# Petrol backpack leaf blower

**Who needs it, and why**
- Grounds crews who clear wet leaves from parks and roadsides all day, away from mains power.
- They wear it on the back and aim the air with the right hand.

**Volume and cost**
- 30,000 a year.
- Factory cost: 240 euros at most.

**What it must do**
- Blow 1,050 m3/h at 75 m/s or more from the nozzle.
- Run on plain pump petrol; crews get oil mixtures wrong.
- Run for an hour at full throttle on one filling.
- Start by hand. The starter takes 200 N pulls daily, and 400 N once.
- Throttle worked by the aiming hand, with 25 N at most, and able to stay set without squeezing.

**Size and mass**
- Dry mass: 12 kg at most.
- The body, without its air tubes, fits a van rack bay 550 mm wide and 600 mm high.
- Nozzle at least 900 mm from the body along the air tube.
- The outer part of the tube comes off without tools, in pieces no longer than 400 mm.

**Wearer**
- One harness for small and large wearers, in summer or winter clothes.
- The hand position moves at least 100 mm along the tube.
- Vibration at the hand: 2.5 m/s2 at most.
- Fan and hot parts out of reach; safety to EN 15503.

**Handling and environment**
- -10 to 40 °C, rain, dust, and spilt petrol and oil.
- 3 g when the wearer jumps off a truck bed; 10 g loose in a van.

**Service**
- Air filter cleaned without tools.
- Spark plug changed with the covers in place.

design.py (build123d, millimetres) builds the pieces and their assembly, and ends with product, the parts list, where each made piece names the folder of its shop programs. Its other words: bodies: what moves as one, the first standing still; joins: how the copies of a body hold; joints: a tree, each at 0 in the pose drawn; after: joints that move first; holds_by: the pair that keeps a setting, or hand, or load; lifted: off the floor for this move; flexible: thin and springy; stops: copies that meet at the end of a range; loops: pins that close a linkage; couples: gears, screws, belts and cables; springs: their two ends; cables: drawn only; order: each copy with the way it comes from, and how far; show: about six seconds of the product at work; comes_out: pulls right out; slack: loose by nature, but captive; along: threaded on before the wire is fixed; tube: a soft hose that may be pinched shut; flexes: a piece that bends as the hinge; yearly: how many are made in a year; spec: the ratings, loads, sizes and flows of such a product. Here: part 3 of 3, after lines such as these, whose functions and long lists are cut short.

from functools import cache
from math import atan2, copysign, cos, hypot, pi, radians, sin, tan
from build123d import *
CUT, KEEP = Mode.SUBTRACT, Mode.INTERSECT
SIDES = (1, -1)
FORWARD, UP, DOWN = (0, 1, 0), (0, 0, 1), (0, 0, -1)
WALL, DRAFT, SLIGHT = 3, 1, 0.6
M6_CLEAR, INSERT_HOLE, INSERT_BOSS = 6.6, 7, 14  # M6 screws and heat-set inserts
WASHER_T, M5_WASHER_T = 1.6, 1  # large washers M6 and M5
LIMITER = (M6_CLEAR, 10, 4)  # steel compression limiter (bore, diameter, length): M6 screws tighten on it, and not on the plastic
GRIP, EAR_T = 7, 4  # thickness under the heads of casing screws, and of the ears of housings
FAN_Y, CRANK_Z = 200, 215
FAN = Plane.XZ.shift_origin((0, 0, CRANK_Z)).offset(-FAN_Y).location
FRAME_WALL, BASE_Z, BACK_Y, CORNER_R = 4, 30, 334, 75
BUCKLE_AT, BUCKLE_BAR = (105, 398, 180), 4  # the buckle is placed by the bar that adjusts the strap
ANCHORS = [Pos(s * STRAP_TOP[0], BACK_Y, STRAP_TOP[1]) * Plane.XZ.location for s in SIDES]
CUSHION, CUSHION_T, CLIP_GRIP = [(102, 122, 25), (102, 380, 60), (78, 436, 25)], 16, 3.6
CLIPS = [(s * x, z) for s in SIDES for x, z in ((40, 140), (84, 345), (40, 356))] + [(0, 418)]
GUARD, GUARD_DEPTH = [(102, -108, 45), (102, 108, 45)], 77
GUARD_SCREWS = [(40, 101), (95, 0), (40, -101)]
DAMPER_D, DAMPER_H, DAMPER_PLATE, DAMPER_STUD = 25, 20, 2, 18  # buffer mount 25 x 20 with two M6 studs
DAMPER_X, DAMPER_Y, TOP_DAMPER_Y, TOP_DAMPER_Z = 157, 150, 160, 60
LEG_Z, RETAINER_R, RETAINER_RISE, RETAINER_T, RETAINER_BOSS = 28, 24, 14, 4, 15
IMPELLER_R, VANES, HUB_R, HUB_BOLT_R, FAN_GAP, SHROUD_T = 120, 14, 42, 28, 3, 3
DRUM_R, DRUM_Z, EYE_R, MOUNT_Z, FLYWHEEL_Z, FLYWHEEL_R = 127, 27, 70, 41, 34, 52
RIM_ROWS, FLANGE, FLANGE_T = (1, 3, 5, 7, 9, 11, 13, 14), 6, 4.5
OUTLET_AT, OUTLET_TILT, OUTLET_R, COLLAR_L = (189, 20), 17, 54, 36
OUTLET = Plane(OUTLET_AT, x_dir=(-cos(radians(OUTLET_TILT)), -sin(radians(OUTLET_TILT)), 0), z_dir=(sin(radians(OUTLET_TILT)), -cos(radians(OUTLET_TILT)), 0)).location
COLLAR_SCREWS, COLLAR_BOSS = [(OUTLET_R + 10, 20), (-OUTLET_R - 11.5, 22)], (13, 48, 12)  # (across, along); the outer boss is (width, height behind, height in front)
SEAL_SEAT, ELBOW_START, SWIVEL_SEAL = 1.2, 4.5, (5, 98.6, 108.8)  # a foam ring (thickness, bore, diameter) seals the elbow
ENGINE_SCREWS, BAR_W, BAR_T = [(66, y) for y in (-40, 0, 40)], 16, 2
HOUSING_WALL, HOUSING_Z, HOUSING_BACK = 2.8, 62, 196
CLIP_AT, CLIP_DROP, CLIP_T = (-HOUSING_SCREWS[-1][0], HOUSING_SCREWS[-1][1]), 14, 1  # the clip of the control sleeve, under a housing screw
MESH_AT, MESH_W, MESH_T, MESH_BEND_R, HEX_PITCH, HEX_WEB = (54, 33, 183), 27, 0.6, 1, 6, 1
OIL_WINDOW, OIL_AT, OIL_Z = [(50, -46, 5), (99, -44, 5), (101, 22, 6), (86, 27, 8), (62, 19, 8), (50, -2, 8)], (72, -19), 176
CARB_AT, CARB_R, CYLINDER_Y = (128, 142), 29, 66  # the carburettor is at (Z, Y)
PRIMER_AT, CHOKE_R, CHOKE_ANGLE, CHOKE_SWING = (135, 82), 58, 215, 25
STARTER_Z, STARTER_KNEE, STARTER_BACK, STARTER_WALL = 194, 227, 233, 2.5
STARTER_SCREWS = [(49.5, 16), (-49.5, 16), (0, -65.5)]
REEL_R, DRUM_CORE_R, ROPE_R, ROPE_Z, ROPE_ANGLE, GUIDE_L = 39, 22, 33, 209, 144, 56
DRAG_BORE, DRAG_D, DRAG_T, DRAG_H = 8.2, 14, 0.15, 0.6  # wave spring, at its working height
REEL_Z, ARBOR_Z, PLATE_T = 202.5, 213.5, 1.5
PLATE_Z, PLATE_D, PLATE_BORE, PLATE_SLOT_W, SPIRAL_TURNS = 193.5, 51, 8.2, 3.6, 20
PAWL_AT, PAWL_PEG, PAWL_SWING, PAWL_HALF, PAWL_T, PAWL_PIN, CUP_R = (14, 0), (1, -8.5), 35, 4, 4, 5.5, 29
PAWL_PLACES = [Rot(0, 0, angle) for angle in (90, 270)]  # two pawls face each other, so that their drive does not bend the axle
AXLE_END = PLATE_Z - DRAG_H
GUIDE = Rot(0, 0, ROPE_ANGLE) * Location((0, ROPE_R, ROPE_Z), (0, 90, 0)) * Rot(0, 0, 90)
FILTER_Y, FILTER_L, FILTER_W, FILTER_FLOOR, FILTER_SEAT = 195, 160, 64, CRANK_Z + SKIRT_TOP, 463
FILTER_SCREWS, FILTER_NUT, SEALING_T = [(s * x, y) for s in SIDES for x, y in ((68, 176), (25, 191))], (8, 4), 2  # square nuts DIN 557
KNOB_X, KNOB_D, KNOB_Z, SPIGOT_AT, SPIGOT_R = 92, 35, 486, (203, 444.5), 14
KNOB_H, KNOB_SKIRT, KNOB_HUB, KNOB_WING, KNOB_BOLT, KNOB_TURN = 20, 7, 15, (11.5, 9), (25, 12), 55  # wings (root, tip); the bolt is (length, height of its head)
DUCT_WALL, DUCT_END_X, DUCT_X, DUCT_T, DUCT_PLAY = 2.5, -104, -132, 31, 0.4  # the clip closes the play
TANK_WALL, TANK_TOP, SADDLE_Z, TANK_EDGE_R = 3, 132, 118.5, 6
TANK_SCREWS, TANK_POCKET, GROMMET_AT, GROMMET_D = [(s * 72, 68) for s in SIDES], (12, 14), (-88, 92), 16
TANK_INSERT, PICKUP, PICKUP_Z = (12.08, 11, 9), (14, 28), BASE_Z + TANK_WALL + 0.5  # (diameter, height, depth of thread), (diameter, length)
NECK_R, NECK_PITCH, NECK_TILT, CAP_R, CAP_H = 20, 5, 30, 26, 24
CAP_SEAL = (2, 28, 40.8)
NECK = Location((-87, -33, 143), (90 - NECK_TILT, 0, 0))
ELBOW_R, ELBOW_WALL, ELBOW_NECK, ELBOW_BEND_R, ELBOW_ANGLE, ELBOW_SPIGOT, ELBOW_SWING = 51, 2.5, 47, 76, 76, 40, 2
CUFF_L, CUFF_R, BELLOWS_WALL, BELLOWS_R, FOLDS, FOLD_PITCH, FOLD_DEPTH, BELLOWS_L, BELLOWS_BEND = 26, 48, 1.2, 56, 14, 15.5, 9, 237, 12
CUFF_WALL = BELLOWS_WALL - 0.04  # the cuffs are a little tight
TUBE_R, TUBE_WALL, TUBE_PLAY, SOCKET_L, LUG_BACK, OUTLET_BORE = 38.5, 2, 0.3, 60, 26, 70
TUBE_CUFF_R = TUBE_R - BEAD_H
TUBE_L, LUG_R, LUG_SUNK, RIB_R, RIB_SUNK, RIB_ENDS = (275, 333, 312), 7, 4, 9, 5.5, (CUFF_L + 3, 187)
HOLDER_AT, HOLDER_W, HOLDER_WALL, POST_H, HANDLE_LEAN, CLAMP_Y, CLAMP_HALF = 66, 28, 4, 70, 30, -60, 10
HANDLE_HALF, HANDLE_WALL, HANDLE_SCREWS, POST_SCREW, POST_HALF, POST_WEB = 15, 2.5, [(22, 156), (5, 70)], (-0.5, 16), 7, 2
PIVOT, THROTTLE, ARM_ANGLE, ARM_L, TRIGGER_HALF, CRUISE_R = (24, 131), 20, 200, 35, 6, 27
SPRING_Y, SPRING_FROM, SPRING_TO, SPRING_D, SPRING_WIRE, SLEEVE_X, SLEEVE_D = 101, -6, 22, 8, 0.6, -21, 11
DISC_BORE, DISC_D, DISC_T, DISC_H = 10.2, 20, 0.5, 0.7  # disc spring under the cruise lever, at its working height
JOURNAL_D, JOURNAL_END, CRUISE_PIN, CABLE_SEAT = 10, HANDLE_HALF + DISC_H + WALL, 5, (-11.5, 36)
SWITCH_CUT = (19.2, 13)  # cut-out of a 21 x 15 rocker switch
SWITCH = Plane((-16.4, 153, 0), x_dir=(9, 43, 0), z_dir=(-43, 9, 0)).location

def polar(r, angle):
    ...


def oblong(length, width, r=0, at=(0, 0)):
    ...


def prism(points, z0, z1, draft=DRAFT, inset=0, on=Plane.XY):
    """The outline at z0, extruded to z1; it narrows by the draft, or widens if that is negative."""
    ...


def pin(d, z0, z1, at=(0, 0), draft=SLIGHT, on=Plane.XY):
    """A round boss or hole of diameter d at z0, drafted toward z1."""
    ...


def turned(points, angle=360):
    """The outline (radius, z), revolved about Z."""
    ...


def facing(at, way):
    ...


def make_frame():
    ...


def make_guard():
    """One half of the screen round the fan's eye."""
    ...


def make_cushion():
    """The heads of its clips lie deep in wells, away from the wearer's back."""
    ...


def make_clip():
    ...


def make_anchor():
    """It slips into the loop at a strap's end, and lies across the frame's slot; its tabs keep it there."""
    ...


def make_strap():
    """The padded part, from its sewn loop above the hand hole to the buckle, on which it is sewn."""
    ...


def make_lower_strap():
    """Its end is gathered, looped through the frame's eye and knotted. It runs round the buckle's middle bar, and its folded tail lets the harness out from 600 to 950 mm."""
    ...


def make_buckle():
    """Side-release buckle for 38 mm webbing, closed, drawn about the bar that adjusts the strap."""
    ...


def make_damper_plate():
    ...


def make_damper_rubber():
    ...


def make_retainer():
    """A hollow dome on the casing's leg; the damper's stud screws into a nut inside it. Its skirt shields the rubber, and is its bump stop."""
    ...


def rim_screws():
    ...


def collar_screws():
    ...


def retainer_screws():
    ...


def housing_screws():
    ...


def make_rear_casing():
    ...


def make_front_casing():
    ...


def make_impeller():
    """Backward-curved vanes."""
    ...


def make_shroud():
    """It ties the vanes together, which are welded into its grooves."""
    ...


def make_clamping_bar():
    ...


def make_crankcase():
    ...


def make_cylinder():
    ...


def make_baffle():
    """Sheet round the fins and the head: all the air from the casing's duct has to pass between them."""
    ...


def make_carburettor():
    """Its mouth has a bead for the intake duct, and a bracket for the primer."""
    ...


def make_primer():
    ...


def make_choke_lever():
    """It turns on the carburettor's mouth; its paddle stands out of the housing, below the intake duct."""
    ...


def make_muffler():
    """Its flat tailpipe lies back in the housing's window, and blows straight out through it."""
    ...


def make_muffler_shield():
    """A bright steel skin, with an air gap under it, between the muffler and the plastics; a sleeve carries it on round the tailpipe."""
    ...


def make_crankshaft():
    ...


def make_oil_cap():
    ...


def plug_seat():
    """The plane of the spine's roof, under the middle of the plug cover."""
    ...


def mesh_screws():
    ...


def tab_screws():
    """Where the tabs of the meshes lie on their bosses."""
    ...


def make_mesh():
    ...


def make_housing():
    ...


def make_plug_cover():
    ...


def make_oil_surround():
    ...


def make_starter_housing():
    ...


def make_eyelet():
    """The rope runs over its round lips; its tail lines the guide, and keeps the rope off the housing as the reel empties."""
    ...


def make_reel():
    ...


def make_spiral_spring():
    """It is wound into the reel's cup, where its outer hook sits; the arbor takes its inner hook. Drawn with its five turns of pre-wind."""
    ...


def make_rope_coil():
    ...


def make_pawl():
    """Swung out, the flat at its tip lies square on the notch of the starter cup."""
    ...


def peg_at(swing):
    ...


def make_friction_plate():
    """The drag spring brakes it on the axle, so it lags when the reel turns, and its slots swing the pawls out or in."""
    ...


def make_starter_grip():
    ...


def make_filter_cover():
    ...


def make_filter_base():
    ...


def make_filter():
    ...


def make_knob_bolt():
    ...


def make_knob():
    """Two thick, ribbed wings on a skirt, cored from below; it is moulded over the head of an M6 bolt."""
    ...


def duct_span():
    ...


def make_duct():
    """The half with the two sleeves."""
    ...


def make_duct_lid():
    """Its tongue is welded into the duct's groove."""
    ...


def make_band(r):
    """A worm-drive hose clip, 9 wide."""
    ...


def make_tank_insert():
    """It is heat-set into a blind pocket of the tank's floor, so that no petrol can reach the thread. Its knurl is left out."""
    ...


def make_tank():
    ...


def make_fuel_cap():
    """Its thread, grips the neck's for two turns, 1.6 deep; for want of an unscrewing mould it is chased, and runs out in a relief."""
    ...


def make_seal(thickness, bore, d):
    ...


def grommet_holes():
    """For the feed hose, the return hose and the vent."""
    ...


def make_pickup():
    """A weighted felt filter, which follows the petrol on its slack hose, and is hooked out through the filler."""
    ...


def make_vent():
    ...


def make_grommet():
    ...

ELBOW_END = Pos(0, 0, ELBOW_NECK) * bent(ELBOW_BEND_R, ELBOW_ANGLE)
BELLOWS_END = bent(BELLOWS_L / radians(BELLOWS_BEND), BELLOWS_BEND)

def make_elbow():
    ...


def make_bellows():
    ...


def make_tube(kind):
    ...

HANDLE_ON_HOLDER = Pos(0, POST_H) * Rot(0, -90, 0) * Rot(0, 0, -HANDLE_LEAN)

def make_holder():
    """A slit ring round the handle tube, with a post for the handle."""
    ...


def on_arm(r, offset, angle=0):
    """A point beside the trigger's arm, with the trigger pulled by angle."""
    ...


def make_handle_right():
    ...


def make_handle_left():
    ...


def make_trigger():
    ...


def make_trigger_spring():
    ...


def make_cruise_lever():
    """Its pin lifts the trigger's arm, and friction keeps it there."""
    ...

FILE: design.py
# ---- Standard parts

def make_screw(d, length, head_d, head_h, point=0.6):
    return turned([(0, -length), (d / 2 - min(point, d * 0.4), -length), (d / 2, point - length), (d / 2, 0), (head_d / 2, 0), (head_d / 2, head_h, head_h * (0.45 if point > 1 else 0.1)), (0, head_h)])


def make_tapping_screw(d, length):
    with BuildPart() as screw:
        add(make_screw(d, length, 1.9 * d, 0.83 * d, 0.8 * d))
        add([prism(oblong(d, d / 5), d, 0.4 * d, 0), prism(oblong(d / 5, d), d, 0.4 * d, 0)], mode=CUT)
    return screw.part


def make_cap_screw(d, length):
    head, key = {5: (8.5, 4), 6: (10, 5)}[d]
    with BuildPart() as screw:
        add(make_screw(d, length, head, d))
        with BuildSketch(Plane.XY.offset(d)):
            RegularPolygon(key / 2, 6, major_radius=False)
        extrude(amount=-d * 0.55, mode=CUT)
    return screw.part


def make_nut(d, flats, height):
    with BuildPart() as nut:
        with BuildSketch():
            RegularPolygon(flats / 2, 6, major_radius=False, rotation=30)
            Circle(d / 2, mode=CUT)
        extrude(amount=height)
    return nut.part


def make_square_nut(d, flats, height):
    return prism(oblong(flats, flats), 0, height, 0) - pin(d, 0, height, draft=0)


def make_ring(bore, d, z0, z1):
    return turned([(bore / 2, z0), (d / 2, z0), (d / 2, z1), (bore / 2, z1)])

def make_drag_spring():
    """A washer with three waves."""
    rise = (DRAG_H - DRAG_T) / 2
    edges = [Edge.make_spline([polar(d / 2, a) + Vector(0, 0, rise + rise * cos(radians(3 * a))) for a in range(0, 360, 10)], periodic=True) for d in (DRAG_BORE, DRAG_D)]
    with BuildPart() as spring:
        extrude(Face.make_surface_from_curves(*edges), amount=DRAG_T, dir=UP)
    return spring.part


def make_disc_spring():
    return turned([(DISC_D / 2, 0), (DISC_D / 2, DISC_T), (DISC_BORE / 2, DISC_H), (DISC_BORE / 2, DISC_H - DISC_T)])


def make_lock_nut(d, flats, height, overall):
    return make_nut(d, flats, height) + turned([(d / 2, height), (0.47 * flats, height), (0.4 * flats, overall), (d / 2, overall)])


def make_cable_clip():
    loop = dict(at=(-CLIP_DROP, -SLEEVE_D / 2), draft=0, on=Plane.YZ)
    with BuildPart() as clip:
        add([pin(9, 0, CLIP_T, draft=0), prism(oblong(9, CLIP_DROP, at=(0, -CLIP_DROP / 2)), 0, CLIP_T, 0), pin(SLEEVE_D + 1.8 * CLIP_T, -4.5, 4.5, **loop)])
        add([pin(5.2, 0, CLIP_T, draft=0), pin(SLEEVE_D - 0.2, -5, 5, **loop)], mode=CUT)
    return clip.part


def make_switch():
    length, width = SWITCH_CUT
    with BuildPart() as switch:
        add([prism(oblong(21, 15, 1), 0, 2, 8), prism(oblong(length - 0.3, width - 0.3), 0, -12.5, 0)] + [prism(oblong(0.8, 4.8, at=(x, 0)), -12, -20, 0) for x in (0, 7)])
        add([prism([(s * 9.4, -0.8), (s * 10.15, -2.9), (s * 9.4, -8)], -3, 3, 0, on=Plane.XZ) for s in SIDES])  # snap wedges
        add([prism(oblong(length - 2.3, width - 1.7), 2, -4.6, 0), pin(1.3, -6.1, 6.1, (0, 1), 0, Plane.XZ)], mode=CUT)
    return switch.part


def make_rocker():
    with BuildPart() as rocker:
        with Locations(Location((0, 0, 1), (0, -10, 0))):
            add(pin(16.6, -5.5, 5.5, draft=0, on=Plane.XZ) & prism([(0, 1.3), (9, 2.9), (9, -2), (-9, -2), (-9, 2.9)], -6, 6, 0, on=Plane.XZ))
            add(pin(1.2, -6.05, 6.05, draft=0, on=Plane.XZ))
    return rocker.part


# ---- Places

FLIP = Rot(180, 0, 0)
ELBOW = FAN * OUTLET * Rot(0, 0, ELBOW_SWING)
BELLOWS = ELBOW * ELBOW_END * Pos(0, 0, ELBOW_SPIGOT)
TUBES = [BELLOWS * BELLOWS_END * Rot(0, 0, OUTLET_TILT) * Pos(0, 0, sum(TUBE_L[:k]) - k * SOCKET_L) for k in range(3)]
HOLDER = TUBES[0] * Pos(0, 0, HOLDER_AT)
HAND = HOLDER * HANDLE_ON_HOLDER
PULL = FAN * GUIDE * Pos(0, 0, GUIDE_L)
DUCT = Plane((DUCT_X - DUCT_T / 2, FAN_Y - CARB_AT[0], CRANK_Z + CARB_AT[1]), x_dir=(0, duct_span().X, duct_span().Y), z_dir=(1, 0, 0)).location

DAMPERS = [Pos(s * DAMPER_X, DAMPER_Y, BASE_Z) for s in SIDES] + [facing((0, FAN_Y + TOP_DAMPER_Z + DAMPER_H, CRANK_Z + TOP_DAMPER_Y), (0, -1, 0))]
STUDS = [place * Pos(0, 0, DAMPER_H) * FLIP for place in DAMPERS]
TANK_FEET = [Pos(*at, BASE_Z) for at in TANK_SCREWS]
UNDER_FRAME = [place * Pos(0, 0, -FRAME_WALL) * FLIP for place in DAMPERS + TANK_FEET]
HUB_SEATS = [FAN * Pos(polar(HUB_BOLT_R, a)) * Pos(0, 0, FLYWHEEL_Z - LIMITER[2]) * FLIP for a in range(0, 360, 90)]
ENGINE_SEATS = [FAN * Pos(s * x, y, MOUNT_Z - LIMITER[2]) * FLIP for s in SIDES for x, y in ENGINE_SCREWS]
CHOKE = FAN * Plane.ZY.location * Pos(CARB_AT)
CABLE_CLIP = FAN * Pos(*CLIP_AT, HOUSING_Z + EAR_T)
KNOBS = [Location((s * KNOB_X, FILTER_Y, KNOB_Z), KNOB_TURN) for s in SIDES]

if __name__ == "__main__":
    guard, clip, retainer, mesh, bar, knob, knob_bolt = make_guard(), make_clip(), make_retainer(), make_mesh(), make_clamping_bar(), make_knob(), make_knob_bolt()
    rubber, damper_plate, anchor, buckle, pawl = make_damper_rubber(), make_damper_plate(), make_anchor(), make_buckle(), make_pawl()
    screw, long_screw, small_screw, handle_screw = make_tapping_screw(4.8, 19), make_tapping_screw(4.8, 32), make_tapping_screw(3.5, 9.5), make_tapping_screw(3.5, 16)
    m5_screw, m6_short, m6_long = make_cap_screw(5, 16), make_cap_screw(6, 12), make_cap_screw(6, 20)
    m5_lock_nut, m6_lock_nut, m6_nut, square_nut = make_lock_nut(5, 8, 4.7, 6.2), make_lock_nut(6, 10, 5.2, 7), make_nut(6, 10, 5.2), make_square_nut(5, *FILTER_NUT)
    washer, m5_washer, sealing_washer, limiter = make_ring(6.4, 18, 0, WASHER_T), make_ring(5.3, 15, 0, M5_WASHER_T), make_ring(5, 14, 0, SEALING_T), make_ring(*LIMITER[:2], -LIMITER[2], 0)
    insert, long_insert, tank_insert = make_ring(6, INSERT_HOLE, -8, 0), make_ring(6, INSERT_HOLE, -12, 0), make_tank_insert()
    assembly = Compound(children=[
        Location() * make_frame(),  # Frame-1
        *[FAN * Pos(0, 0, FAN_Y - BACK_Y) * Rot(0, 0, a) * guard for a in (0, 180)],  # Intake guard
        *[facing((s * x, BACK_Y + FRAME_WALL, CRANK_Z + y), FORWARD) * screw for s in SIDES for x, y in GUARD_SCREWS],  # Guard screw
        Pos(0, BACK_Y + FRAME_WALL) * Plane.XZ.location * Rot(0, 180, 0) * make_cushion(),  # Cushion-1
        *[facing((x, BACK_Y + FRAME_WALL + CLIP_GRIP, z), FORWARD) * clip for x, z in CLIPS],  # Cushion clip
        Location() * make_strap(),  # Right strap-1
        Location() * mirror(make_strap(), Plane.YZ),  # Left strap-1
        Location() * make_lower_strap(),  # Right lower strap-1
        Location() * mirror(make_lower_strap(), Plane.YZ),  # Left lower strap-1
        *[Pos(s * BUCKLE_AT[0], *BUCKLE_AT[1:]) * buckle for s in SIDES],  # Buckle
        *[place * anchor for place in ANCHORS],  # Strap anchor
        *[place * rubber for place in STUDS],  # Damper rubber
        *[place * damper_plate for place in STUDS + DAMPERS],  # Damper plate
        *[place * limiter for place in UNDER_FRAME + ENGINE_SEATS + HUB_SEATS],  # Limiter
        *[place * washer for place in UNDER_FRAME],  # Frame washer
        *[place * Pos(0, 0, WASHER_T) * m6_lock_nut for place in UNDER_FRAME[:3]],  # Frame nut
        *[place * Pos(0, 0, WASHER_T) * m6_short for place in UNDER_FRAME[3:]],  # Tank screw, thread lock
        *[FAN * Pos(s * DAMPER_X, BASE_Z + DAMPER_H - CRANK_Z, LEG_Z) * retainer for s in SIDES],  # Damper retainer
        *[place * Pos(0, 0, DAMPER_H + WALL + 0.3) * m6_nut for place in DAMPERS[:2]],  # Damper nut
        *[FAN * Pos(*at, LEG_Z + RETAINER_BOSS) * long_screw for at in retainer_screws()],  # Retainer screw
        FAN * make_rear_casing(),  # Rear casing-1
        FAN * make_front_casing(),  # Front casing-1
        *[FAN * Pos(at) * Pos(0, 0, -GRIP) * FLIP * screw for at in rim_screws()],  # Casing screw
        FAN * Pos(collar_screws()[0]) * Pos(0, 0, -GRIP) * FLIP * make_cap_screw(5, 45),  # Lug screw-1
        FAN * Pos(collar_screws()[1]) * Pos(0, 0, -COLLAR_BOSS[2]) * FLIP * make_cap_screw(5, 70),  # Collar screw-1
        *[FAN * Pos(at) * Pos(0, 0, z) * m5_lock_nut for at, z in zip(collar_screws(), (LEG_Z, COLLAR_BOSS[1]))],  # Collar nut
        FAN * Pos(0, TOP_DAMPER_Y, -TOP_DAMPER_Z) * FLIP * long_insert,  # Long insert-1
        FAN * make_impeller(),  # Impeller-1
        FAN * make_shroud(),  # Impeller shroud-1
        *[place * washer for place in HUB_SEATS],  # Impeller washer
        *[place * Pos(0, 0, WASHER_T) * m6_long for place in HUB_SEATS],  # Impeller screw, thread lock
        *[FAN * Pos(s * ENGINE_SCREWS[0][0], 0, MOUNT_Z - LIMITER[2] - BAR_T) * Rot(0, 0, 90) * bar for s in SIDES],  # Clamping bar
        *[place * Pos(0, 0, BAR_T) * m6_long for place in ENGINE_SEATS],  # Engine screw, thread lock
        FAN * make_crankcase(),  # Crankcase-1
        FAN * make_cylinder(),  # Cylinder-1
        FAN * make_baffle(),  # Air baffle-1
        FAN * make_carburettor(),  # Carburettor-1
        FAN * make_primer(),  # Primer bulb-1
        FAN * make_choke_lever(),  # Choke lever-1
        FAN * make_muffler(),  # Muffler-1
        FAN * make_muffler_shield(),  # Muffler shield-1
        FAN * make_crankshaft(),  # Crankshaft-1
        FAN * make_housing(),  # Engine housing-1
        CABLE_CLIP * make_cable_clip(),  # Cable clip-1
        *[FAN * Pos(*at, HOUSING_Z + EAR_T + CLIP_T * (at == CLIP_AT)) * screw for at in housing_screws()],  # Housing screw
        *[FAN * Pos(s * MESH_AT[0], *MESH_AT[1:]) * Rot(0, 180, 0) * mesh for s in SIDES],  # Mesh
        *[FAN * Pos(x, y, z - MESH_T) * FLIP * small_screw for x, y, z in [(*at, MESH_AT[2]) for at in mesh_screws()] + tab_screws()],  # Mesh screw
        FAN * plug_seat().location * make_plug_cover(),  # Plug cover-1
        FAN * make_oil_surround(),  # Oil surround-1
        FAN * Pos(*OIL_AT, OIL_Z + 4) * Rot(0, 0, 50) * make_oil_cap(),  # Oil cap-1
        FAN * make_starter_housing(),  # Starter housing-1
        PULL * make_eyelet(),  # Rope eyelet-1
        *[FAN * Pos(*at, STARTER_Z + EAR_T) * m5_screw for at in STARTER_SCREWS],  # Starter screw, thread lock
        FAN * make_reel(),  # Reel-1
        FAN * make_rope_coil(),  # Rope-1
        FAN * Pos(0, 0, ROPE_Z + 7) * make_spiral_spring(),  # Spiral spring-1
        *[FAN * place * Pos(*PAWL_AT) * pawl for place in PAWL_PLACES],  # Pawl
        FAN * Pos(0, 0, PLATE_Z) * make_friction_plate(),  # Friction plate-1
        FAN * Pos(0, 0, AXLE_END) * make_drag_spring(),  # Drag spring-1
        FAN * Pos(0, 0, AXLE_END) * FLIP * m5_washer,  # Reel washer-1
        FAN * Pos(0, 0, AXLE_END - M5_WASHER_T) * FLIP * screw,  # Reel screw-1
        PULL * make_starter_grip(),  # Starter grip-1
        Location() * make_filter_base(),  # Filter base-1
        *[Pos(*at, FILTER_FLOOR + 2.5) * sealing_washer for at in FILTER_SCREWS],  # Sealing washer
        *[Pos(*at, FILTER_FLOOR + 2.5 + SEALING_T) * m5_screw for at in FILTER_SCREWS],  # Filter screw, thread lock
        *[Pos(*at, FILTER_FLOOR - 3.3) * FLIP * square_nut for at in FILTER_SCREWS],  # Filter nut
        *[place * Pos(0, 0, -WALL) * insert for place in KNOBS],  # Insert
        Pos(0, FILTER_Y, FILTER_SEAT) * make_filter(),  # Air filter-1
        Location() * make_filter_cover(),  # Filter cover-1
        *[place * knob for place in KNOBS],  # Knob
        *[place * Pos(0, 0, KNOB_BOLT[1]) * knob_bolt for place in KNOBS],  # Knob bolt
        DUCT * make_duct(),  # Intake duct-1
        DUCT * make_duct_lid(),  # Duct lid-1
        DUCT * Pos(0, 0, DUCT_T / 2 + 14) * Rot(0, 0, 150) * make_band(CARB_R + DUCT_WALL),  # Carburettor clip-1
        DUCT * Pos(duct_span().length, 0, DUCT_T / 2 + 14) * Rot(0, 0, -100) * make_band(SPIGOT_R + DUCT_WALL),  # Filter clip-1
        Location() * make_tank(),  # Fuel tank-1
        *[place * tank_insert for place in TANK_FEET],  # Tank insert
        Pos(*GROMMET_AT, PICKUP_Z) * make_pickup(),  # Fuel filter-1
        NECK * make_seal(*CAP_SEAL),  # Cap seal-1
        NECK * make_fuel_cap(),  # Fuel cap-1
        Pos(*GROMMET_AT, TANK_TOP) * make_grommet(),  # Tank grommet-1
        Pos(*GROMMET_AT, TANK_TOP + 2.5) * Pos(grommet_holes()[2]) * make_vent(),  # Tank vent-1
        ELBOW * make_elbow(),  # Elbow-1
        ELBOW * Pos(0, 0, (SEAL_SEAT + ELBOW_START - SWIVEL_SEAL[0]) / 2) * make_seal(*SWIVEL_SEAL),  # Swivel seal-1
        BELLOWS * make_bellows(),  # Bellows-1
        BELLOWS * Pos(0, 0, -CUFF_L / 2) * Rot(0, 0, -60) * make_band(CUFF_R + CUFF_WALL),  # Elbow clip-1
        TUBES[0] * Pos(0, 0, CUFF_L / 2) * make_band(TUBE_CUFF_R + CUFF_WALL),  # Tube clip-1
        TUBES[0] * make_tube(0),  # Handle tube-1
        TUBES[1] * make_tube(1),  # Middle tube-1
        TUBES[2] * make_tube(2),  # End tube-1
        HOLDER * make_holder(),  # Handle holder-1
        HOLDER * facing((CLAMP_HALF, CLAMP_Y, 0), (1, 0, 0)) * make_cap_screw(6, 30),  # Holder screw-1
        HOLDER * facing((-CLAMP_HALF, CLAMP_Y, 0), (-1, 0, 0)) * m6_lock_nut,  # Holder nut-1
        HAND * make_handle_right(),  # Right handle half-1
        HAND * make_handle_left(),  # Left handle half-1
        *[HAND * Pos(*at, -6) * FLIP * handle_screw for at in HANDLE_SCREWS + [POST_SCREW]],  # Handle screw
        HAND * Pos(0, 0, -HANDLE_HALF - 1) * FLIP * make_cap_screw(5, 40),  # Post screw-1
        HAND * Pos(0, 0, HANDLE_HALF + 1) * m5_lock_nut,  # Post nut-1
        HAND * make_trigger(),  # Trigger-1
        HAND * facing((SPRING_FROM, SPRING_Y, 0), (1, 0, 0)) * make_trigger_spring(),  # Trigger spring-1
        HAND * Pos(*PIVOT, -HANDLE_HALF - DISC_H) * make_disc_spring(),  # Disc spring-1
        HAND * make_cruise_lever(),  # Cruise lever-1
        HAND * Pos(*PIVOT, -JOURNAL_END) * FLIP * m5_washer,  # Lever washer-1
        HAND * Pos(*PIVOT, -JOURNAL_END - M5_WASHER_T) * FLIP * make_tapping_screw(4.8, 25),  # Lever screw-1
        HAND * SWITCH * make_switch(),  # Stop switch-1
        HAND * SWITCH * make_rocker(),  # Switch rocker-1
    ])


def spot(place, *at):
    return list((place * Pos(*at)).position)


def way(place, *along):
    return list(Vector(spot(place, *along)) - place.position)


def copies(name, *numbers):
    return [f"{name}-{n}" for n in (range(1, numbers[0] + 1) if len(numbers) == 1 else range(numbers[0], numbers[1] + 1))]


def put(what, source=None, travel=60, **more):
    return {"put": [what] if isinstance(what, str) else what, **({"from": list(source), "travel": travel} if source else {}), **more}


def damper(n):
    return [f"Damper plate-{n}", f"Damper rubber-{n}", f"Damper plate-{n + 3}"]


def made(name, material, finish, **more):
    return {name: {"folder": name.lower().replace(" ", "_"), "material": material, "finish": finish, **more}}


def thread_of(male, d, pitch, start, end):
    return {"male": male, "d": d, "pitch": pitch, "from": list(start), "to": list(end)}


ORANGE, BLACK, GREY = "#dc4f14 plastic", "black plastic", "dark grey plastic"
ENGINE = "four-stroke petrol engine 75 cm3, 2.8 kW at 7000 rpm, with ignition, air baffle, carburettor, choke, primer and shielded muffler"
DAMPER = "rubber buffer mount 25 x 20 M6, two studs 18 mm"
ROCKER = "rectangular rocker switch 21 x 15, cut-out 19.2 x 13, 1-pole, 6 A"
STRAP = {"material": "fabric", "finish": "black"}
STRAPS = ["Right strap-1", "Left strap-1", "Right lower strap-1", "Left lower strap-1"]
CLIP = {"material": "stainless steel 304", "finish": "stainless steel", "grams": 20}
REAR, LEFT, ROPE_PULL = (0, -1, 0), (-1, 0, 0), 900
REEL_RATIO = 180 / (pi * ROPE_R)
PAWLS = dict(zip(("pawl", "second pawl"), PAWL_PLACES))
ON_RIGHT, ON_LEFT = way(HAND, 0, 0, 1), way(HAND, 0, 0, -1)
TUBE_WAY = way(TUBES[0], 0, 0, 1)
SWING, REACH = [-8.5, 188], [CUFF_L + HOLDER_W / 2 - HOLDER_AT - 0.5, TUBE_L[0] - SOCKET_L - HOLDER_W / 2 - HOLDER_AT - 0.2]
LEADS = [-84, 116, 230]  # where the stop wires leave the sleeve
HOSES = [(GROMMET_AT[0] + at.X, GROMMET_AT[1] + at.Y) for at in grommet_holes()[:2]]
NIPPLE = [*GROMMET_AT, PICKUP_Z + PICKUP[1]]
HOSES_INSIDE = [[["pickup", NIPPLE, UP], ["frame", [-55, 86, 80], [1, 0, 0]], ["frame", [-20, 80, 92], UP], ["frame", [-55, 86, 104], LEFT]], []]

product = {
    "name": "Petrol backpack leaf blower",
    "yearly": 30000,
    "pieces": {
        **made("Frame", "PP", BLACK), **made("Intake guard", "PP", BLACK), **made("Cushion", "foam", "black"), **made("Strap anchor", "PA6-GF30", BLACK),
        **made("Rear casing", "PP-GF30", GREY), **made("Front casing", "PP-GF30", GREY), **made("Impeller", "PA6-GF30", BLACK), **made("Impeller shroud", "PA6-GF30", BLACK),
        **made("Damper retainer", "PA6-GF30", GREY), **made("Clamping bar", "steel DC01", "zinc steel"),
        **made("Engine housing", "PA6", ORANGE), **made("Mesh", "steel DC01", "zinc steel"),
        **made("Plug cover", "rubber EPDM", "black rubber"), **made("Oil surround", "rubber NBR", "black rubber"),
        **made("Starter housing", "PA6-GF30", GREY), **made("Reel", "PA6-GF30", BLACK), **made("Pawl", "PA6-GF30", BLACK),
        **made("Friction plate", "steel DC01", "zinc steel"), **made("Starter grip", "PA6", BLACK),
        **made("Filter base", "PP", BLACK), **made("Filter cover", "PP", ORANGE), **made("Knob", "PA6-GF30", BLACK), **made("Intake duct", "LDPE", BLACK), **made("Duct lid", "LDPE", BLACK),

        **made("Fuel tank", "HDPE", "#e8e4d8 plastic"), **made("Fuel cap", "PA6", BLACK), **made("Cap seal", "rubber NBR", "black rubber"),
        **made("Swivel seal", "foam", "black"), **made("Elbow", "HDPE", GREY), **made("Bellows", "LDPE", BLACK, flexible=True), **made("Handle tube", "HDPE", GREY), **made("Middle tube", "HDPE", GREY), **made("End tube", "HDPE", GREY),
        **made("Handle holder", "PA6-GF30", BLACK), **made("Right handle half", "PA6", BLACK), **made("Left handle half", "PA6", BLACK),
        **made("Trigger", "PA6", ORANGE), **made("Cruise lever", "PA6-GF30", ORANGE), **made("Trigger spring", "spring steel", "steel"),
        "Cylinder": {"bought": ENGINE, "material": "cast aluminium", "finish": "aluminium", "grams": 1040},
        "Carburettor": {"bought": ENGINE, "material": "cast aluminium", "finish": "aluminium", "grams": 228},
        "Muffler": {"bought": ENGINE, "material": "steel", "finish": "blackened steel", "grams": 470},
        "Muffler shield": {"bought": ENGINE, "material": "aluminised steel", "finish": "bright steel", "grams": 150},
        "Air baffle": {"bought": ENGINE, "material": "aluminium", "finish": "aluminium", "grams": 60},
        "Choke lever": {"bought": ENGINE, "material": "zinc steel", "finish": BLACK, "grams": 20},
        "Primer bulb": {"bought": ENGINE, "material": "rubber NBR", "finish": "black rubber", "grams": 2},
        "Crankcase": {"bought": ENGINE, "material": "cast aluminium", "finish": "aluminium", "grams": 1950,
                      "threads": [thread_of(False, 6, 1, (s * x, y, MOUNT_Z), (s * x, y, MOUNT_Z + 18)) for s in SIDES for x, y in ENGINE_SCREWS]
                      + [thread_of(False, 5, 0.8, (*at, STARTER_Z), (*at, STARTER_Z - 15)) for at in STARTER_SCREWS] + [thread_of(False, 20, 2.5, (*OIL_AT, OIL_Z + 4), (*OIL_AT, OIL_Z - 12))]},
        "Crankshaft": {"bought": ENGINE, "material": "forged steel", "finish": "steel", "grams": 1200,
                       "threads": [thread_of(False, 6, 1, polar(HUB_BOLT_R, a) + (0, 0, FLYWHEEL_Z), polar(HUB_BOLT_R, a) + (0, 0, FLYWHEEL_Z + 16)) for a in range(0, 360, 90)]},
        "Oil cap": {"bought": "oil filler plug M20 with gasket", "material": "PA6", "finish": ORANGE, "grams": 10, "threads": [thread_of(True, 20, 2.5, (0, 0, 0), (0, 0, -12))]},
        "Air filter": {"bought": "pleated panel air filter 166 x 72 with foam rim", "material": "foam", "finish": "#e8d9a0", "grams": 45},  # the pleats are paper
        "Damper rubber": {"bought": DAMPER, "material": "rubber, 55 shore a", "finish": "black", "grams": 8.8, "flexible": True},
        "Damper plate": {"bought": DAMPER, "material": "zinc steel", "finish": "zinc steel", "grams": 11.3, "threads": [thread_of(True, 6, 1, (0, 0, 0), (0, 0, -DAMPER_STUD))]},
        **{f"{side} strap": {"bought": f"padded shoulder strap 38 mm with two loops, {side.lower()}", **STRAP, "grams": 55} for side in ("Right", "Left")},
        **{f"{side} lower strap": {"bought": "webbing 38 mm with heat-cut ends, 800 mm long", **STRAP, "grams": 25} for side in ("Right", "Left")},
        "Buckle": {"bought": "adjustable side-release buckle 38 mm, acetal, black", "material": "pom", "finish": BLACK, "grams": 12},
        "Limiter": {"bought": "split compression limiter M6, 6.6 x 10 x 4", "material": "zinc steel", "finish": "zinc steel", "grams": 1.4},
        "Tank insert": {"bought": "closed-end heat-set insert M6 for a 12 mm hole, 11 long, knurled", "material": "brass", "finish": "brass", "grams": 8, "threads": [thread_of(False, 6, 1, (0, 0, 0), (0, 0, TANK_INSERT[2]))]},
        "Fuel filter": {"bought": "weighted fuel pick-up filter 14 x 28, for 3 mm hose", "material": "zinc", "finish": "white", "grams": 12},
        "Rope eyelet": {"bought": "flanged rope eyelet 7.2 x 9.6 x 28, knurled under the flange", "material": "stainless steel 304", "finish": "stainless steel", "grams": 4.7},
        "Sealing washer": {"bought": "sealing washer M5 x 14, steel with bonded EPDM", "material": "zinc steel", "finish": "zinc steel", "grams": 1.2},
        "Filter nut": {"bought": "square nut M5, DIN 557", "material": "zinc steel", "finish": "zinc steel", "grams": 1.3, "threads": [thread_of(False, 5, 0.8, (0, 0, 0), (0, 0, FILTER_NUT[1]))]},
        "Tank grommet": {"bought": "three-hole fuel-line grommet for a 16 mm hole", "material": "rubber NBR", "finish": "black rubber", "grams": 2.5},
        "Tank vent": {"bought": "one-way tank vent valve with a barbed 5 mm stem", "material": "acetal", "finish": "white plastic", "grams": 0.5},
        "Cable clip": {"bought": "P-clip for 11 mm cable, 5.2 mm hole", "material": "zinc steel", "finish": "zinc steel", "grams": 4},
        "Cushion clip": {"bought": "push clip for a 6 mm hole", "material": "PA6", "finish": BLACK, "grams": 1.5},
        "Rope": {"bought": "starter rope 3.5 mm, 1.1 m", "material": "polyester cord", "finish": "white", "grams": 9},
        "Spiral spring": {"bought": "recoil spiral spring 6 x 0.4, 2.1 m long", "material": "spring steel", "finish": "steel", "grams": 39, "flexible": True},
        "Carburettor clip": {"bought": "worm-drive hose clip 50-70", **CLIP}, "Filter clip": {"bought": "worm-drive hose clip 25-40", **CLIP},
        "Elbow clip": {"bought": "worm-drive hose clip 90-110", **CLIP}, "Tube clip": {"bought": "worm-drive hose clip 70-90", **CLIP},
        "Stop switch": {"bought": ROCKER, "material": "pa66", "finish": BLACK, "grams": 2.8}, "Switch rocker": {"bought": ROCKER, "material": "pa66", "finish": "red plastic", "grams": 0.9},
        "Drag spring": {"bought": "wave spring washer 8 x 14 x 0.15, for 8 mm shaft, 25 N", "material": "spring steel", "finish": "bright steel", "grams": 0.119, "flexible": True},
        "Disc spring": {"bought": "disc spring DIN 2093 C, 20 x 10.2 x 0.5, 254 N", "material": "spring steel 51CrV4", "finish": "blackened steel", "grams": 0.91, "flexible": True},
        **{name: {"bought": "large washer M5, ISO 7093", "material": "steel", "finish": "zinc steel", "grams": 1.5} for name in ("Lever washer", "Reel washer")},
        **{name: {"bought": "TAPPING 4.8x19"} for name in ("Guard screw", "Casing screw", "Housing screw", "Reel screw")},
        **{name: {"bought": "ISO4762 M6x20"} for name in ("Impeller screw, thread lock", "Engine screw, thread lock")},
        **{name: {"bought": "ISO4762 M5x16"} for name in ("Starter screw, thread lock", "Filter screw, thread lock")},
        **{name: {"bought": "large washer M6, ISO 7093", "material": "steel", "finish": "zinc steel", "grams": 2.8} for name in ("Frame washer", "Impeller washer")},
        "Damper nut": {"bought": "ISO4032 M6"}, "Lug screw": {"bought": "ISO4762 M5x45"}, "Collar screw": {"bought": "ISO4762 M5x70"},
        **{name: {"bought": "ISO7040 M5"} for name in ("Post nut", "Collar nut")},
        **{name: {"bought": "ISO7040 M6"} for name in ("Frame nut", "Holder nut")},
        "Tank screw, thread lock": {"bought": "ISO4762 M6x12"}, "Holder screw": {"bought": "ISO4762 M6x30"}, "Post screw": {"bought": "ISO4762 M5x40"}, "Knob bolt": {"bought": "ISO4017 M6x25"},
        "Mesh screw": {"bought": "TAPPING 3.5x9.5"}, "Handle screw": {"bought": "TAPPING 3.5x16"}, "Lever screw": {"bought": "TAPPING 4.8x25"}, "Retainer screw": {"bought": "TAPPING 4.8x32"},
        "Insert": {"bought": "INSERT M6x8"}, "Long insert": {"bought": "INSERT M6x12"},
    },
    "bodies": {
        "frame": ["Frame-1"],
        "rotor": ["Crankshaft-1", "Impeller-1", "Impeller shroud-1", *copies("Limiter", 12, 15), *copies("Impeller washer", 4), *copies("Impeller screw, thread lock", 4)],
        "grip": ["Starter grip-1"], "reel": ["Reel-1", "Rope-1"], "pawl": ["Pawl-1"], "second pawl": ["Pawl-2"], "plate": ["Friction plate-1"],
        "cap": ["Fuel cap-1", "Cap seal-1"], "pickup": ["Fuel filter-1"],
        "elbow": ["Elbow-1", "Elbow clip-1"],
        "tube": ["Bellows-1", "Handle tube-1", "Middle tube-1", "End tube-1", "Tube clip-1"],
        "handle": ["Handle holder-1", "Holder screw-1", "Holder nut-1", "Right handle half-1", "Left handle half-1", *copies("Handle screw", 3),
                   "Post screw-1", "Post nut-1", "Trigger spring-1", "Disc spring-1", "Lever washer-1", "Lever screw-1", "Stop switch-1"],
        "trigger": ["Trigger-1"], "lever": ["Cruise lever-1"], "rocker": ["Switch rocker-1"], "choke": ["Choke lever-1"],
    },
    "joins": [
        ["Impeller shroud-1", "Impeller-1", "weld"],
        ["Duct lid-1", "Intake duct-1", "weld"],  # on a hot plate
        *[[copy, piece, "press"] for piece, first, last in (("Frame-1", 1, 5), ("Rear casing-1", 6, 11), ("Impeller-1", 12, 15)) for copy in copies("Limiter", first, last)],
        ["Rope eyelet-1", "Starter housing-1", "press"],
        *[[copy, "Frame-1", "press"] for copy in copies("Strap anchor", 2)],
        *[[strap, bar, "tie"] for bars in (copies("Strap anchor", 2) + ["Frame-1"] * 2, copies("Buckle", 2) * 2) for strap, bar in zip(STRAPS, bars)],  # the webbing is looped round their bars, and through the frame's eyes
        ["Long insert-1", "Front casing-1", "press"],  # this, the filter base's and the tank's inserts are knurled and heat-set
        *[[copy, "Filter base-1", "press"] for copy in copies("Insert", 2)], *[[copy, "Fuel tank-1", "press"] for copy in copies("Tank insert", 2)],
        *[[knob, bolt, "overmould"] for knob, bolt in zip(copies("Knob", 2), copies("Knob bolt", 2))],
        *[[copy, "Frame-1", "snap"] for copy in copies("Cushion clip", len(CLIPS))],
        ["Rope-1", "Reel-1", "linked"],
        ["Air filter-1", "Filter base-1", "press"], ["Cap seal-1", "Fuel cap-1", "press"],
        ["Plug cover-1", "Engine housing-1", "snap"], ["Oil surround-1", "Engine housing-1", "press"], ["Tank grommet-1", "Fuel tank-1", "snap"], ["Tank vent-1", "Tank grommet-1", "snap"],
        ["Carburettor clip-1", "Intake duct-1", "clamp"], ["Filter clip-1", "Intake duct-1", "clamp"], ["Intake duct-1", "Carburettor-1", "snap"],  # pushed over a bead; the clips hold both sleeves
        ["Elbow clip-1", "Bellows-1", "clamp"], ["Tube clip-1", "Bellows-1", "clamp"], ["Bellows-1", "Handle tube-1", "clamp"], ["Bellows-1", "Elbow-1", "clamp"],
        ["Middle tube-1", "Handle tube-1", "snap"], ["End tube-1", "Middle tube-1", "snap"],  # twist locks: the channel takes the pull, and only its detent snaps
        ["Stop switch-1", "Right handle half-1", "snap"], ["Stop switch-1", "Left handle half-1", "snap"],
    ],
    "joints": [
        {"name": "crank", "type": "hinge", "on": "frame", "moves": "rotor", "at": spot(FAN, 0, 0, 100), "axis": FORWARD},
        # The grip only leaves its guide: the knot in the reel stops it at the rope's end
        {"name": "rope", "type": "slide", "on": "frame", "moves": "grip", "at": spot(PULL, 0, 0, 0), "axis": way(PULL, 0, 0, 1), "range": [0, ROPE_PULL], "comes_out": True},
        {"name": "reel", "type": "hinge", "on": "frame", "moves": "reel", "at": spot(FAN, 0, 0, REEL_Z), "axis": FORWARD},
        *[{"name": name, "type": "hinge", "on": "reel", "moves": name, "at": spot(FAN * place, *PAWL_AT, REEL_Z), "axis": REAR, "range": [0, PAWL_SWING]} for name, place in PAWLS.items()],
        {"name": "plate", "type": "hinge", "on": "reel", "moves": "plate", "at": spot(FAN, 0, 0, PLATE_Z), "axis": REAR},
        {"name": "cap", "type": "screw", "on": "frame", "moves": "cap", "at": spot(NECK, 0, 0, 0), "axis": way(NECK, 0, 0, 1), "pitch": NECK_PITCH, "range": [0, 1080], "comes_out": True},
        {"name": "swing", "type": "hinge", "on": "frame", "moves": "elbow", "at": spot(ELBOW, 0, 0, COLLAR_L / 2), "axis": way(ELBOW, 0, 0, 1), "range": SWING, "holds_by": ["Swivel seal-1", "Elbow-1"], "lifted": True},
        {"name": "aim", "type": "hinge", "on": "elbow", "moves": "tube", "at": spot(BELLOWS, 0, 0, BELLOWS_L / 2), "axis": way(BELLOWS, -1, 0, 0), "range": [-45, 45], "flexes": "Bellows-1", "lifted": True},
        {"name": "reach", "type": "slide", "on": "tube", "moves": "handle", "at": spot(HOLDER, 0, 0, 0), "axis": TUBE_WAY, "range": REACH, "holds_by": ["Handle holder-1", "Handle tube-1"]},  # its screw is loosened first
        {"name": "throttle", "type": "hinge", "on": "handle", "moves": "trigger", "at": spot(HAND, *PIVOT, 0), "axis": ON_LEFT, "range": [0, THROTTLE]},
        {"name": "cruise", "type": "hinge", "on": "handle", "moves": "lever", "at": spot(HAND, *PIVOT, -HANDLE_HALF), "axis": ON_LEFT, "range": [0, THROTTLE], "after": {"throttle": THROTTLE}, "holds_by": ["Disc spring-1", "Cruise lever-1"]},
        {"name": "switch", "type": "hinge", "on": "handle", "moves": "rocker", "at": spot(HAND * SWITCH, 0, 0, 1), "axis": way(HAND * SWITCH, 0, 1, 0), "range": [0, 20]},
        {"name": "choke", "type": "hinge", "on": "frame", "moves": "choke", "at": spot(CHOKE, 0, 0, 87), "axis": LEFT, "range": [0, CHOKE_SWING]},
        {"name": "pickup", "type": "hinge", "on": "frame", "moves": "pickup", "at": NIPPLE, "axis": FORWARD, "slack": True},  # it dangles on the feed hose
    ],
    "stops": [{"joint": "throttle", "at": at, "between": ["Trigger-1", "Right handle half-1"]} for at in (0, THROTTLE)]
    + [{"joint": "cruise", "at": at, "between": ["Cruise lever-1", "Left handle half-1"]} for at in (0, THROTTLE)]
    + [{"joint": name, "at": at, "between": [copy, other]} for name, copy in zip(PAWLS, copies("Pawl", 2)) for at, other in ((0, "Friction plate-1"), (PAWL_SWING, "Reel-1"))]
    + [{"joint": "reach", "at": at, "between": ["Handle holder-1", other]} for at, other in zip(REACH, ("Bellows-1", "Middle tube-1"))]
    + [{"joint": "swing", "at": SWING[0], "between": ["Bellows-1", "Frame-1"]}]
    + [{"joint": "rope", "at": 0, "between": ["Starter grip-1", "Rope eyelet-1"]}],
    "loops": [{"between": ["plate", name], "type": "slot", "at": spot(FAN * place * Pos(peg_at(0)), 0, 0, PLATE_Z + PLATE_T / 2), "axis": REAR, "along": way(FAN * place, *peg_at(0).normalized())} for name, place in PAWLS.items()],
    "couples": [{"follows": "reel", "drive": "rope", "ratio": REEL_RATIO, "cable": True}],
    "springs": [{"copy": "Spiral spring-1", "from": ["frame", spot(FAN, 6, 0, ROPE_Z + 10)], "to": ["reel", spot(FAN, 27.3, 0, ROPE_Z + 10)]},
                {"copy": "Trigger spring-1", "from": ["handle", spot(HAND, SPRING_FROM, SPRING_Y, 0)], "to": ["trigger", spot(HAND, SPRING_TO, SPRING_Y, 0)]}],
    "cables": [
        {"d": 3.5, "finish": "white", "through": [["reel", spot(FAN * GUIDE, 0, 0, 0), way(PULL, 0, 0, 1)], ["frame", spot(PULL, 0, 0, -8), way(PULL, 0, 0, 1)], ["grip", spot(PULL, 0, 0, 4), way(PULL, 0, 0, 1)]]},  # starter rope
        {"d": SLEEVE_D, "finish": "black rubber", "through": [  # sleeve with the throttle cable and the two stop wires
            ["handle", spot(HAND, SLEEVE_X, -6, 0), way(HAND, 0, -1, 0)], ["tube", [312, 490, 122], [0.6, -0.6, -0.45]], ["frame", [402, 350, 48], [0.3, -0.75, -0.6]],
            ["frame", [375, 262, 8], [-0.85, -0.5, 0]], ["frame", [271, 195, 47], [-0.75, -0.55, 0.4]], ["frame", [205, 130, 83], [-0.9, -0.3, 0.25]], ["frame", [130, 130, 90], LEFT], ["frame", spot(CABLE_CLIP, 0, -CLIP_DROP, -SLEEVE_D / 2), LEFT],
            ["frame", [-90, 128, 146], UP], ["frame", LEADS, UP], ["frame", [-72, 88, CRANK_Z + CARB_AT[1] - 22], UP]]},
        {"d": 1.5, "finish": "steel", "through": [["trigger", spot(HAND * Pos(on_arm(ARM_L, 0)), 0, 0, 0), ON_RIGHT], ["trigger", spot(HAND * Pos(on_arm(ARM_L, 0)), -1, -5, 4.5), way(HAND, 0, -1, 0)],
                                                ["handle", spot(HAND, -11.5, 100, 2), way(HAND, 0, -1, 0)], ["handle", spot(HAND, *CABLE_SEAT, 0), way(HAND, 0, -1, 0)]]},  # throttle wire
        {"d": 5, "finish": "black rubber", "through": [["handle", spot(HAND * Pos(*CABLE_SEAT), 0, -1.2, 0), way(HAND, 0, -1, 0)], ["handle", spot(HAND, SLEEVE_X, -6, 0), way(HAND, 0, -1, 0)]]},  # its casing
        *[{"d": 2, "finish": finish, "through": [["handle", spot(HAND * SWITCH, x, 0, -19), way(HAND, 0, 0, s)], ["handle", spot(HAND, -11.5, 125, s * 7), way(HAND, 0, -1, 0)], ["handle", spot(HAND, -11.5, 70, s * 7), way(HAND, 0, -1, 0)],
                                                 ["handle", spot(HAND, -4, 45, s * 9.5), way(HAND, 0, -1, 0)],
                                                 ["handle", spot(HAND, -6, 30, s * 9.5), way(HAND, -0.6, -1, 0)], ["handle", spot(HAND, -18, 10, s * 5), way(HAND, -0.2, -1, 0)],
                                                 ["handle", spot(HAND, SLEEVE_X, -6, s * 2), way(HAND, 0, -1, 0)]]} for x, s, finish in ((0, 1, "red"), (7, -1, "black"))],  # stop wires
        *[{"d": 2, "finish": finish, "through": [["frame", LEADS, UP], ["frame", end, [1, 0, 0]]]} for finish, end in (("red", [-31, 106, 272]), ("black", [-50, 110, 238]))],  # to the ignition's stop lead, and to earth on the crankcase
        *[{"d": 5, "finish": "black rubber", "through": [*inside, ["frame", [x, y, TANK_TOP - 12], UP], ["frame", [x, y, TANK_TOP + 20], UP], ["frame", [x + 20, 66, CRANK_Z + CARB_AT[1] - 22], UP]]}
          for (x, y), inside in zip(HOSES, HOSES_INSIDE)],  # fuel feed, with slack in the tank, and return
    ],
    "order": [
        put("Frame-1"), put(["Limiter-1", "Limiter-2", "Limiter-4", "Limiter-5"], DOWN), put("Limiter-3", FORWARD, 90), put(copies("Intake guard", 2), REAR), put(copies("Guard screw", 6), FORWARD),
        {"group": "rear", "steps": [put("Rear casing-1"), put(copies("Limiter", 6, 11), FORWARD), put(copies("Filter nut", 4), REAR)]},
        {"group": "front", "steps": [put("Front casing-1"), put("Long insert-1", FORWARD)]},
        {"group": "base", "steps": [put("Filter base-1"), put(copies("Insert", 2), UP)]},
        {"group": "housing", "steps": [put("Engine housing-1"), put(copies("Mesh", 2), FORWARD, 160), put(copies("Mesh screw", 6), FORWARD, 160)]},
        {"group": "starter", "steps": [
            put("Starter housing-1"), put("Rope eyelet-1", way(PULL, 0, 0, 1)), {"group": "reel", "steps": [put("Reel-1"), put("Spiral spring-1", REAR), put("Rope-1", in_place="wound")]}, put("@reel", FORWARD),
            put(copies("Pawl", 2), FORWARD), put("Friction plate-1", FORWARD), put("Drag spring-1", FORWARD), put("Reel washer-1", FORWARD), put("Reel screw-1", FORWARD), put("Starter grip-1", way(PULL, 0, 0, 1))]},
        *[{"group": f"knob {n}", "steps": [put(f"Knob bolt-{n}"), put(f"Knob-{n}", UP)]} for n in (1, 2)],
        {"group": "duct", "steps": [put("Intake duct-1"), put("Duct lid-1", LEFT), put(["Carburettor clip-1", "Filter clip-1"], (1, 0, 0))]},
        {"group": "power unit", "steps": [
            put(["Crankcase-1", "Cylinder-1", "Air baffle-1", "Carburettor-1", "Choke lever-1", "Primer bulb-1", "Muffler-1", "Muffler shield-1", "Crankshaft-1"]),
            put("@rear", FORWARD, 100), put(copies("Clamping bar", 2), FORWARD), put(copies("Engine screw, thread lock", 6), FORWARD),
            {"group": "impeller", "steps": [put("Impeller-1"), put(copies("Limiter", 12, 15), REAR), put("Impeller shroud-1", FORWARD)]}, put("@impeller", FORWARD), put(copies("Impeller washer", 4), FORWARD), put(copies("Impeller screw, thread lock", 4), FORWARD, 80),
            put("Elbow-1", FORWARD, 120), put("Swivel seal-1", FORWARD, 120), put("@front", FORWARD, 200), put(copies("Casing screw", len(RIM_ROWS)) + ["Lug screw-1", "Collar screw-1"], FORWARD, 80), put(copies("Collar nut", 2), REAR),
            put("@base", UP), put(copies("Sealing washer", 4), UP), put(copies("Filter screw, thread lock", 4), UP), put(damper(3), FORWARD),
            put("@housing", REAR, 160), put("Cable clip-1", DOWN), put(copies("Housing screw", 6), REAR, 160), put("Plug cover-1", way(FAN * plug_seat().location, 0, 0, 1)), put("Oil surround-1", REAR), put("Oil cap-1", REAR),
            put("@starter", REAR), put(copies("Starter screw, thread lock", 3), REAR), put("@duct", LEFT),
            put("Air filter-1", UP), put("Filter cover-1", UP, 110), put("@knob 1", UP), put("@knob 2", UP)]},
        put("@power unit", REAR, 450),
        *[step for n in (1, 2) for step in ({"group": f"foot {n}", "steps": [put(f"Damper retainer-{n}"), put(f"Damper nut-{n}", FORWARD), put(damper(n), DOWN)]}, put(f"@foot {n}", path=[[0, 0, DAMPER_STUD + 1], [0, -200, 0]]))],
        put(copies("Retainer screw", 6), REAR),
        {"group": "tank", "steps": [put("Fuel tank-1"), put(copies("Tank insert", 2), DOWN), put("Fuel filter-1", UP, 120), put("Tank grommet-1", UP), put("Tank vent-1", UP)]}, put("@tank", REAR, 180),
        put(copies("Frame washer", 2) + copies("Frame washer", 4, 5), DOWN), put(copies("Frame nut", 2) + copies("Tank screw, thread lock", 2), DOWN), put("Frame washer-3", FORWARD, 90), put("Frame nut-3", FORWARD, 100),
        {"group": "cap", "steps": [put("Fuel cap-1"), put("Cap seal-1", way(NECK, 0, 0, -1))]}, put("@cap", way(NECK, 0, 0, 1), 30, lead=NECK_PITCH, at=spot(NECK, 0, 0, 0)),
        put("Cushion-1", FORWARD), put(copies("Cushion clip", len(CLIPS)), FORWARD),
        # Each strap comes with its buckle; its upper loop goes through the slot, and takes the anchor before this is pressed home
        put(copies("Strap anchor", 2), REAR, 12), put(copies("Buckle", 2), FORWARD), put(STRAPS[:2], in_place="threaded"), put(STRAPS[2:], in_place="threaded"),
        {"group": "bellows", "steps": [put("Bellows-1"), put("Elbow clip-1", way(BELLOWS, 0, 0, -1)), put("Tube clip-1", TUBE_WAY)]}, put("@bellows", way(BELLOWS, 0, 0, 1)),

        {"group": "handle", "steps": [
            put("Right handle half-1"), put("Trigger-1", ON_LEFT), put("Trigger spring-1", ON_LEFT), put("Handle holder-1", ON_LEFT, 100), put("Left handle half-1", ON_LEFT), put(copies("Handle screw", 3), ON_LEFT),
            put("Post screw-1", ON_LEFT), put("Post nut-1", ON_RIGHT), put("Disc spring-1", ON_LEFT), put("Cruise lever-1", ON_LEFT), put("Lever washer-1", ON_LEFT), put("Lever screw-1", ON_LEFT),
            put(["Stop switch-1", "Switch rocker-1"], way(HAND * SWITCH, 0, 0, 1)), put("Handle tube-1", TUBE_WAY, 120), put("Holder screw-1", ON_LEFT), put("Holder nut-1", ON_RIGHT)]},
        put("@handle", TUBE_WAY),
        *[put(name, TUBE_WAY, 80, turn={"at": spot(TUBES[0], 0, 0, 0), "axis": TUBE_WAY, "angle": 90}) for name in ("Middle tube-1", "End tube-1")],
    ],
    "show": [
        {"move": {"switch": 20, "choke": CHOKE_SWING, "pawl": PAWL_SWING}, "seconds": 0.4},
        {"move": {"rope": 460, "crank": 460 * REEL_RATIO}, "seconds": 0.9, "steady": True},
        {"move": {"pawl": 0, "crank": 1000}, "seconds": 0.2, "steady": True},
        {"move": {"rope": 0, "choke": 0, "crank": 1800}, "seconds": 0.8, "steady": True},
        {"move": {"throttle": THROTTLE, "aim": 12, "crank": 3000}, "seconds": 0.9, "steady": True},
        {"move": {"swing": 35, "crank": 5400}, "seconds": 1.4, "steady": True},
        {"move": {"swing": 0, "aim": 0, "crank": 7800}, "seconds": 1.4, "steady": True},
    ],
    "spec": {"use": "hand-held, outdoor", "rpm": 7000, "grams": 11960, "hot": {"Crankcase-1": 100, "Cylinder-1": 180, "Muffler-1": 350, "Carburettor-1": 50},  # worn on the back, only the tubes are held
             "flows": [{"of": "air", "bar": 0.05, "in": [GUARD[0][0] - 10, BACK_Y - GUARD_DEPTH / 2, CRANK_Z + 5], "out": spot(TUBES[2], 0, 0, TUBE_L[2] - 10), "bore": 15}]},
}
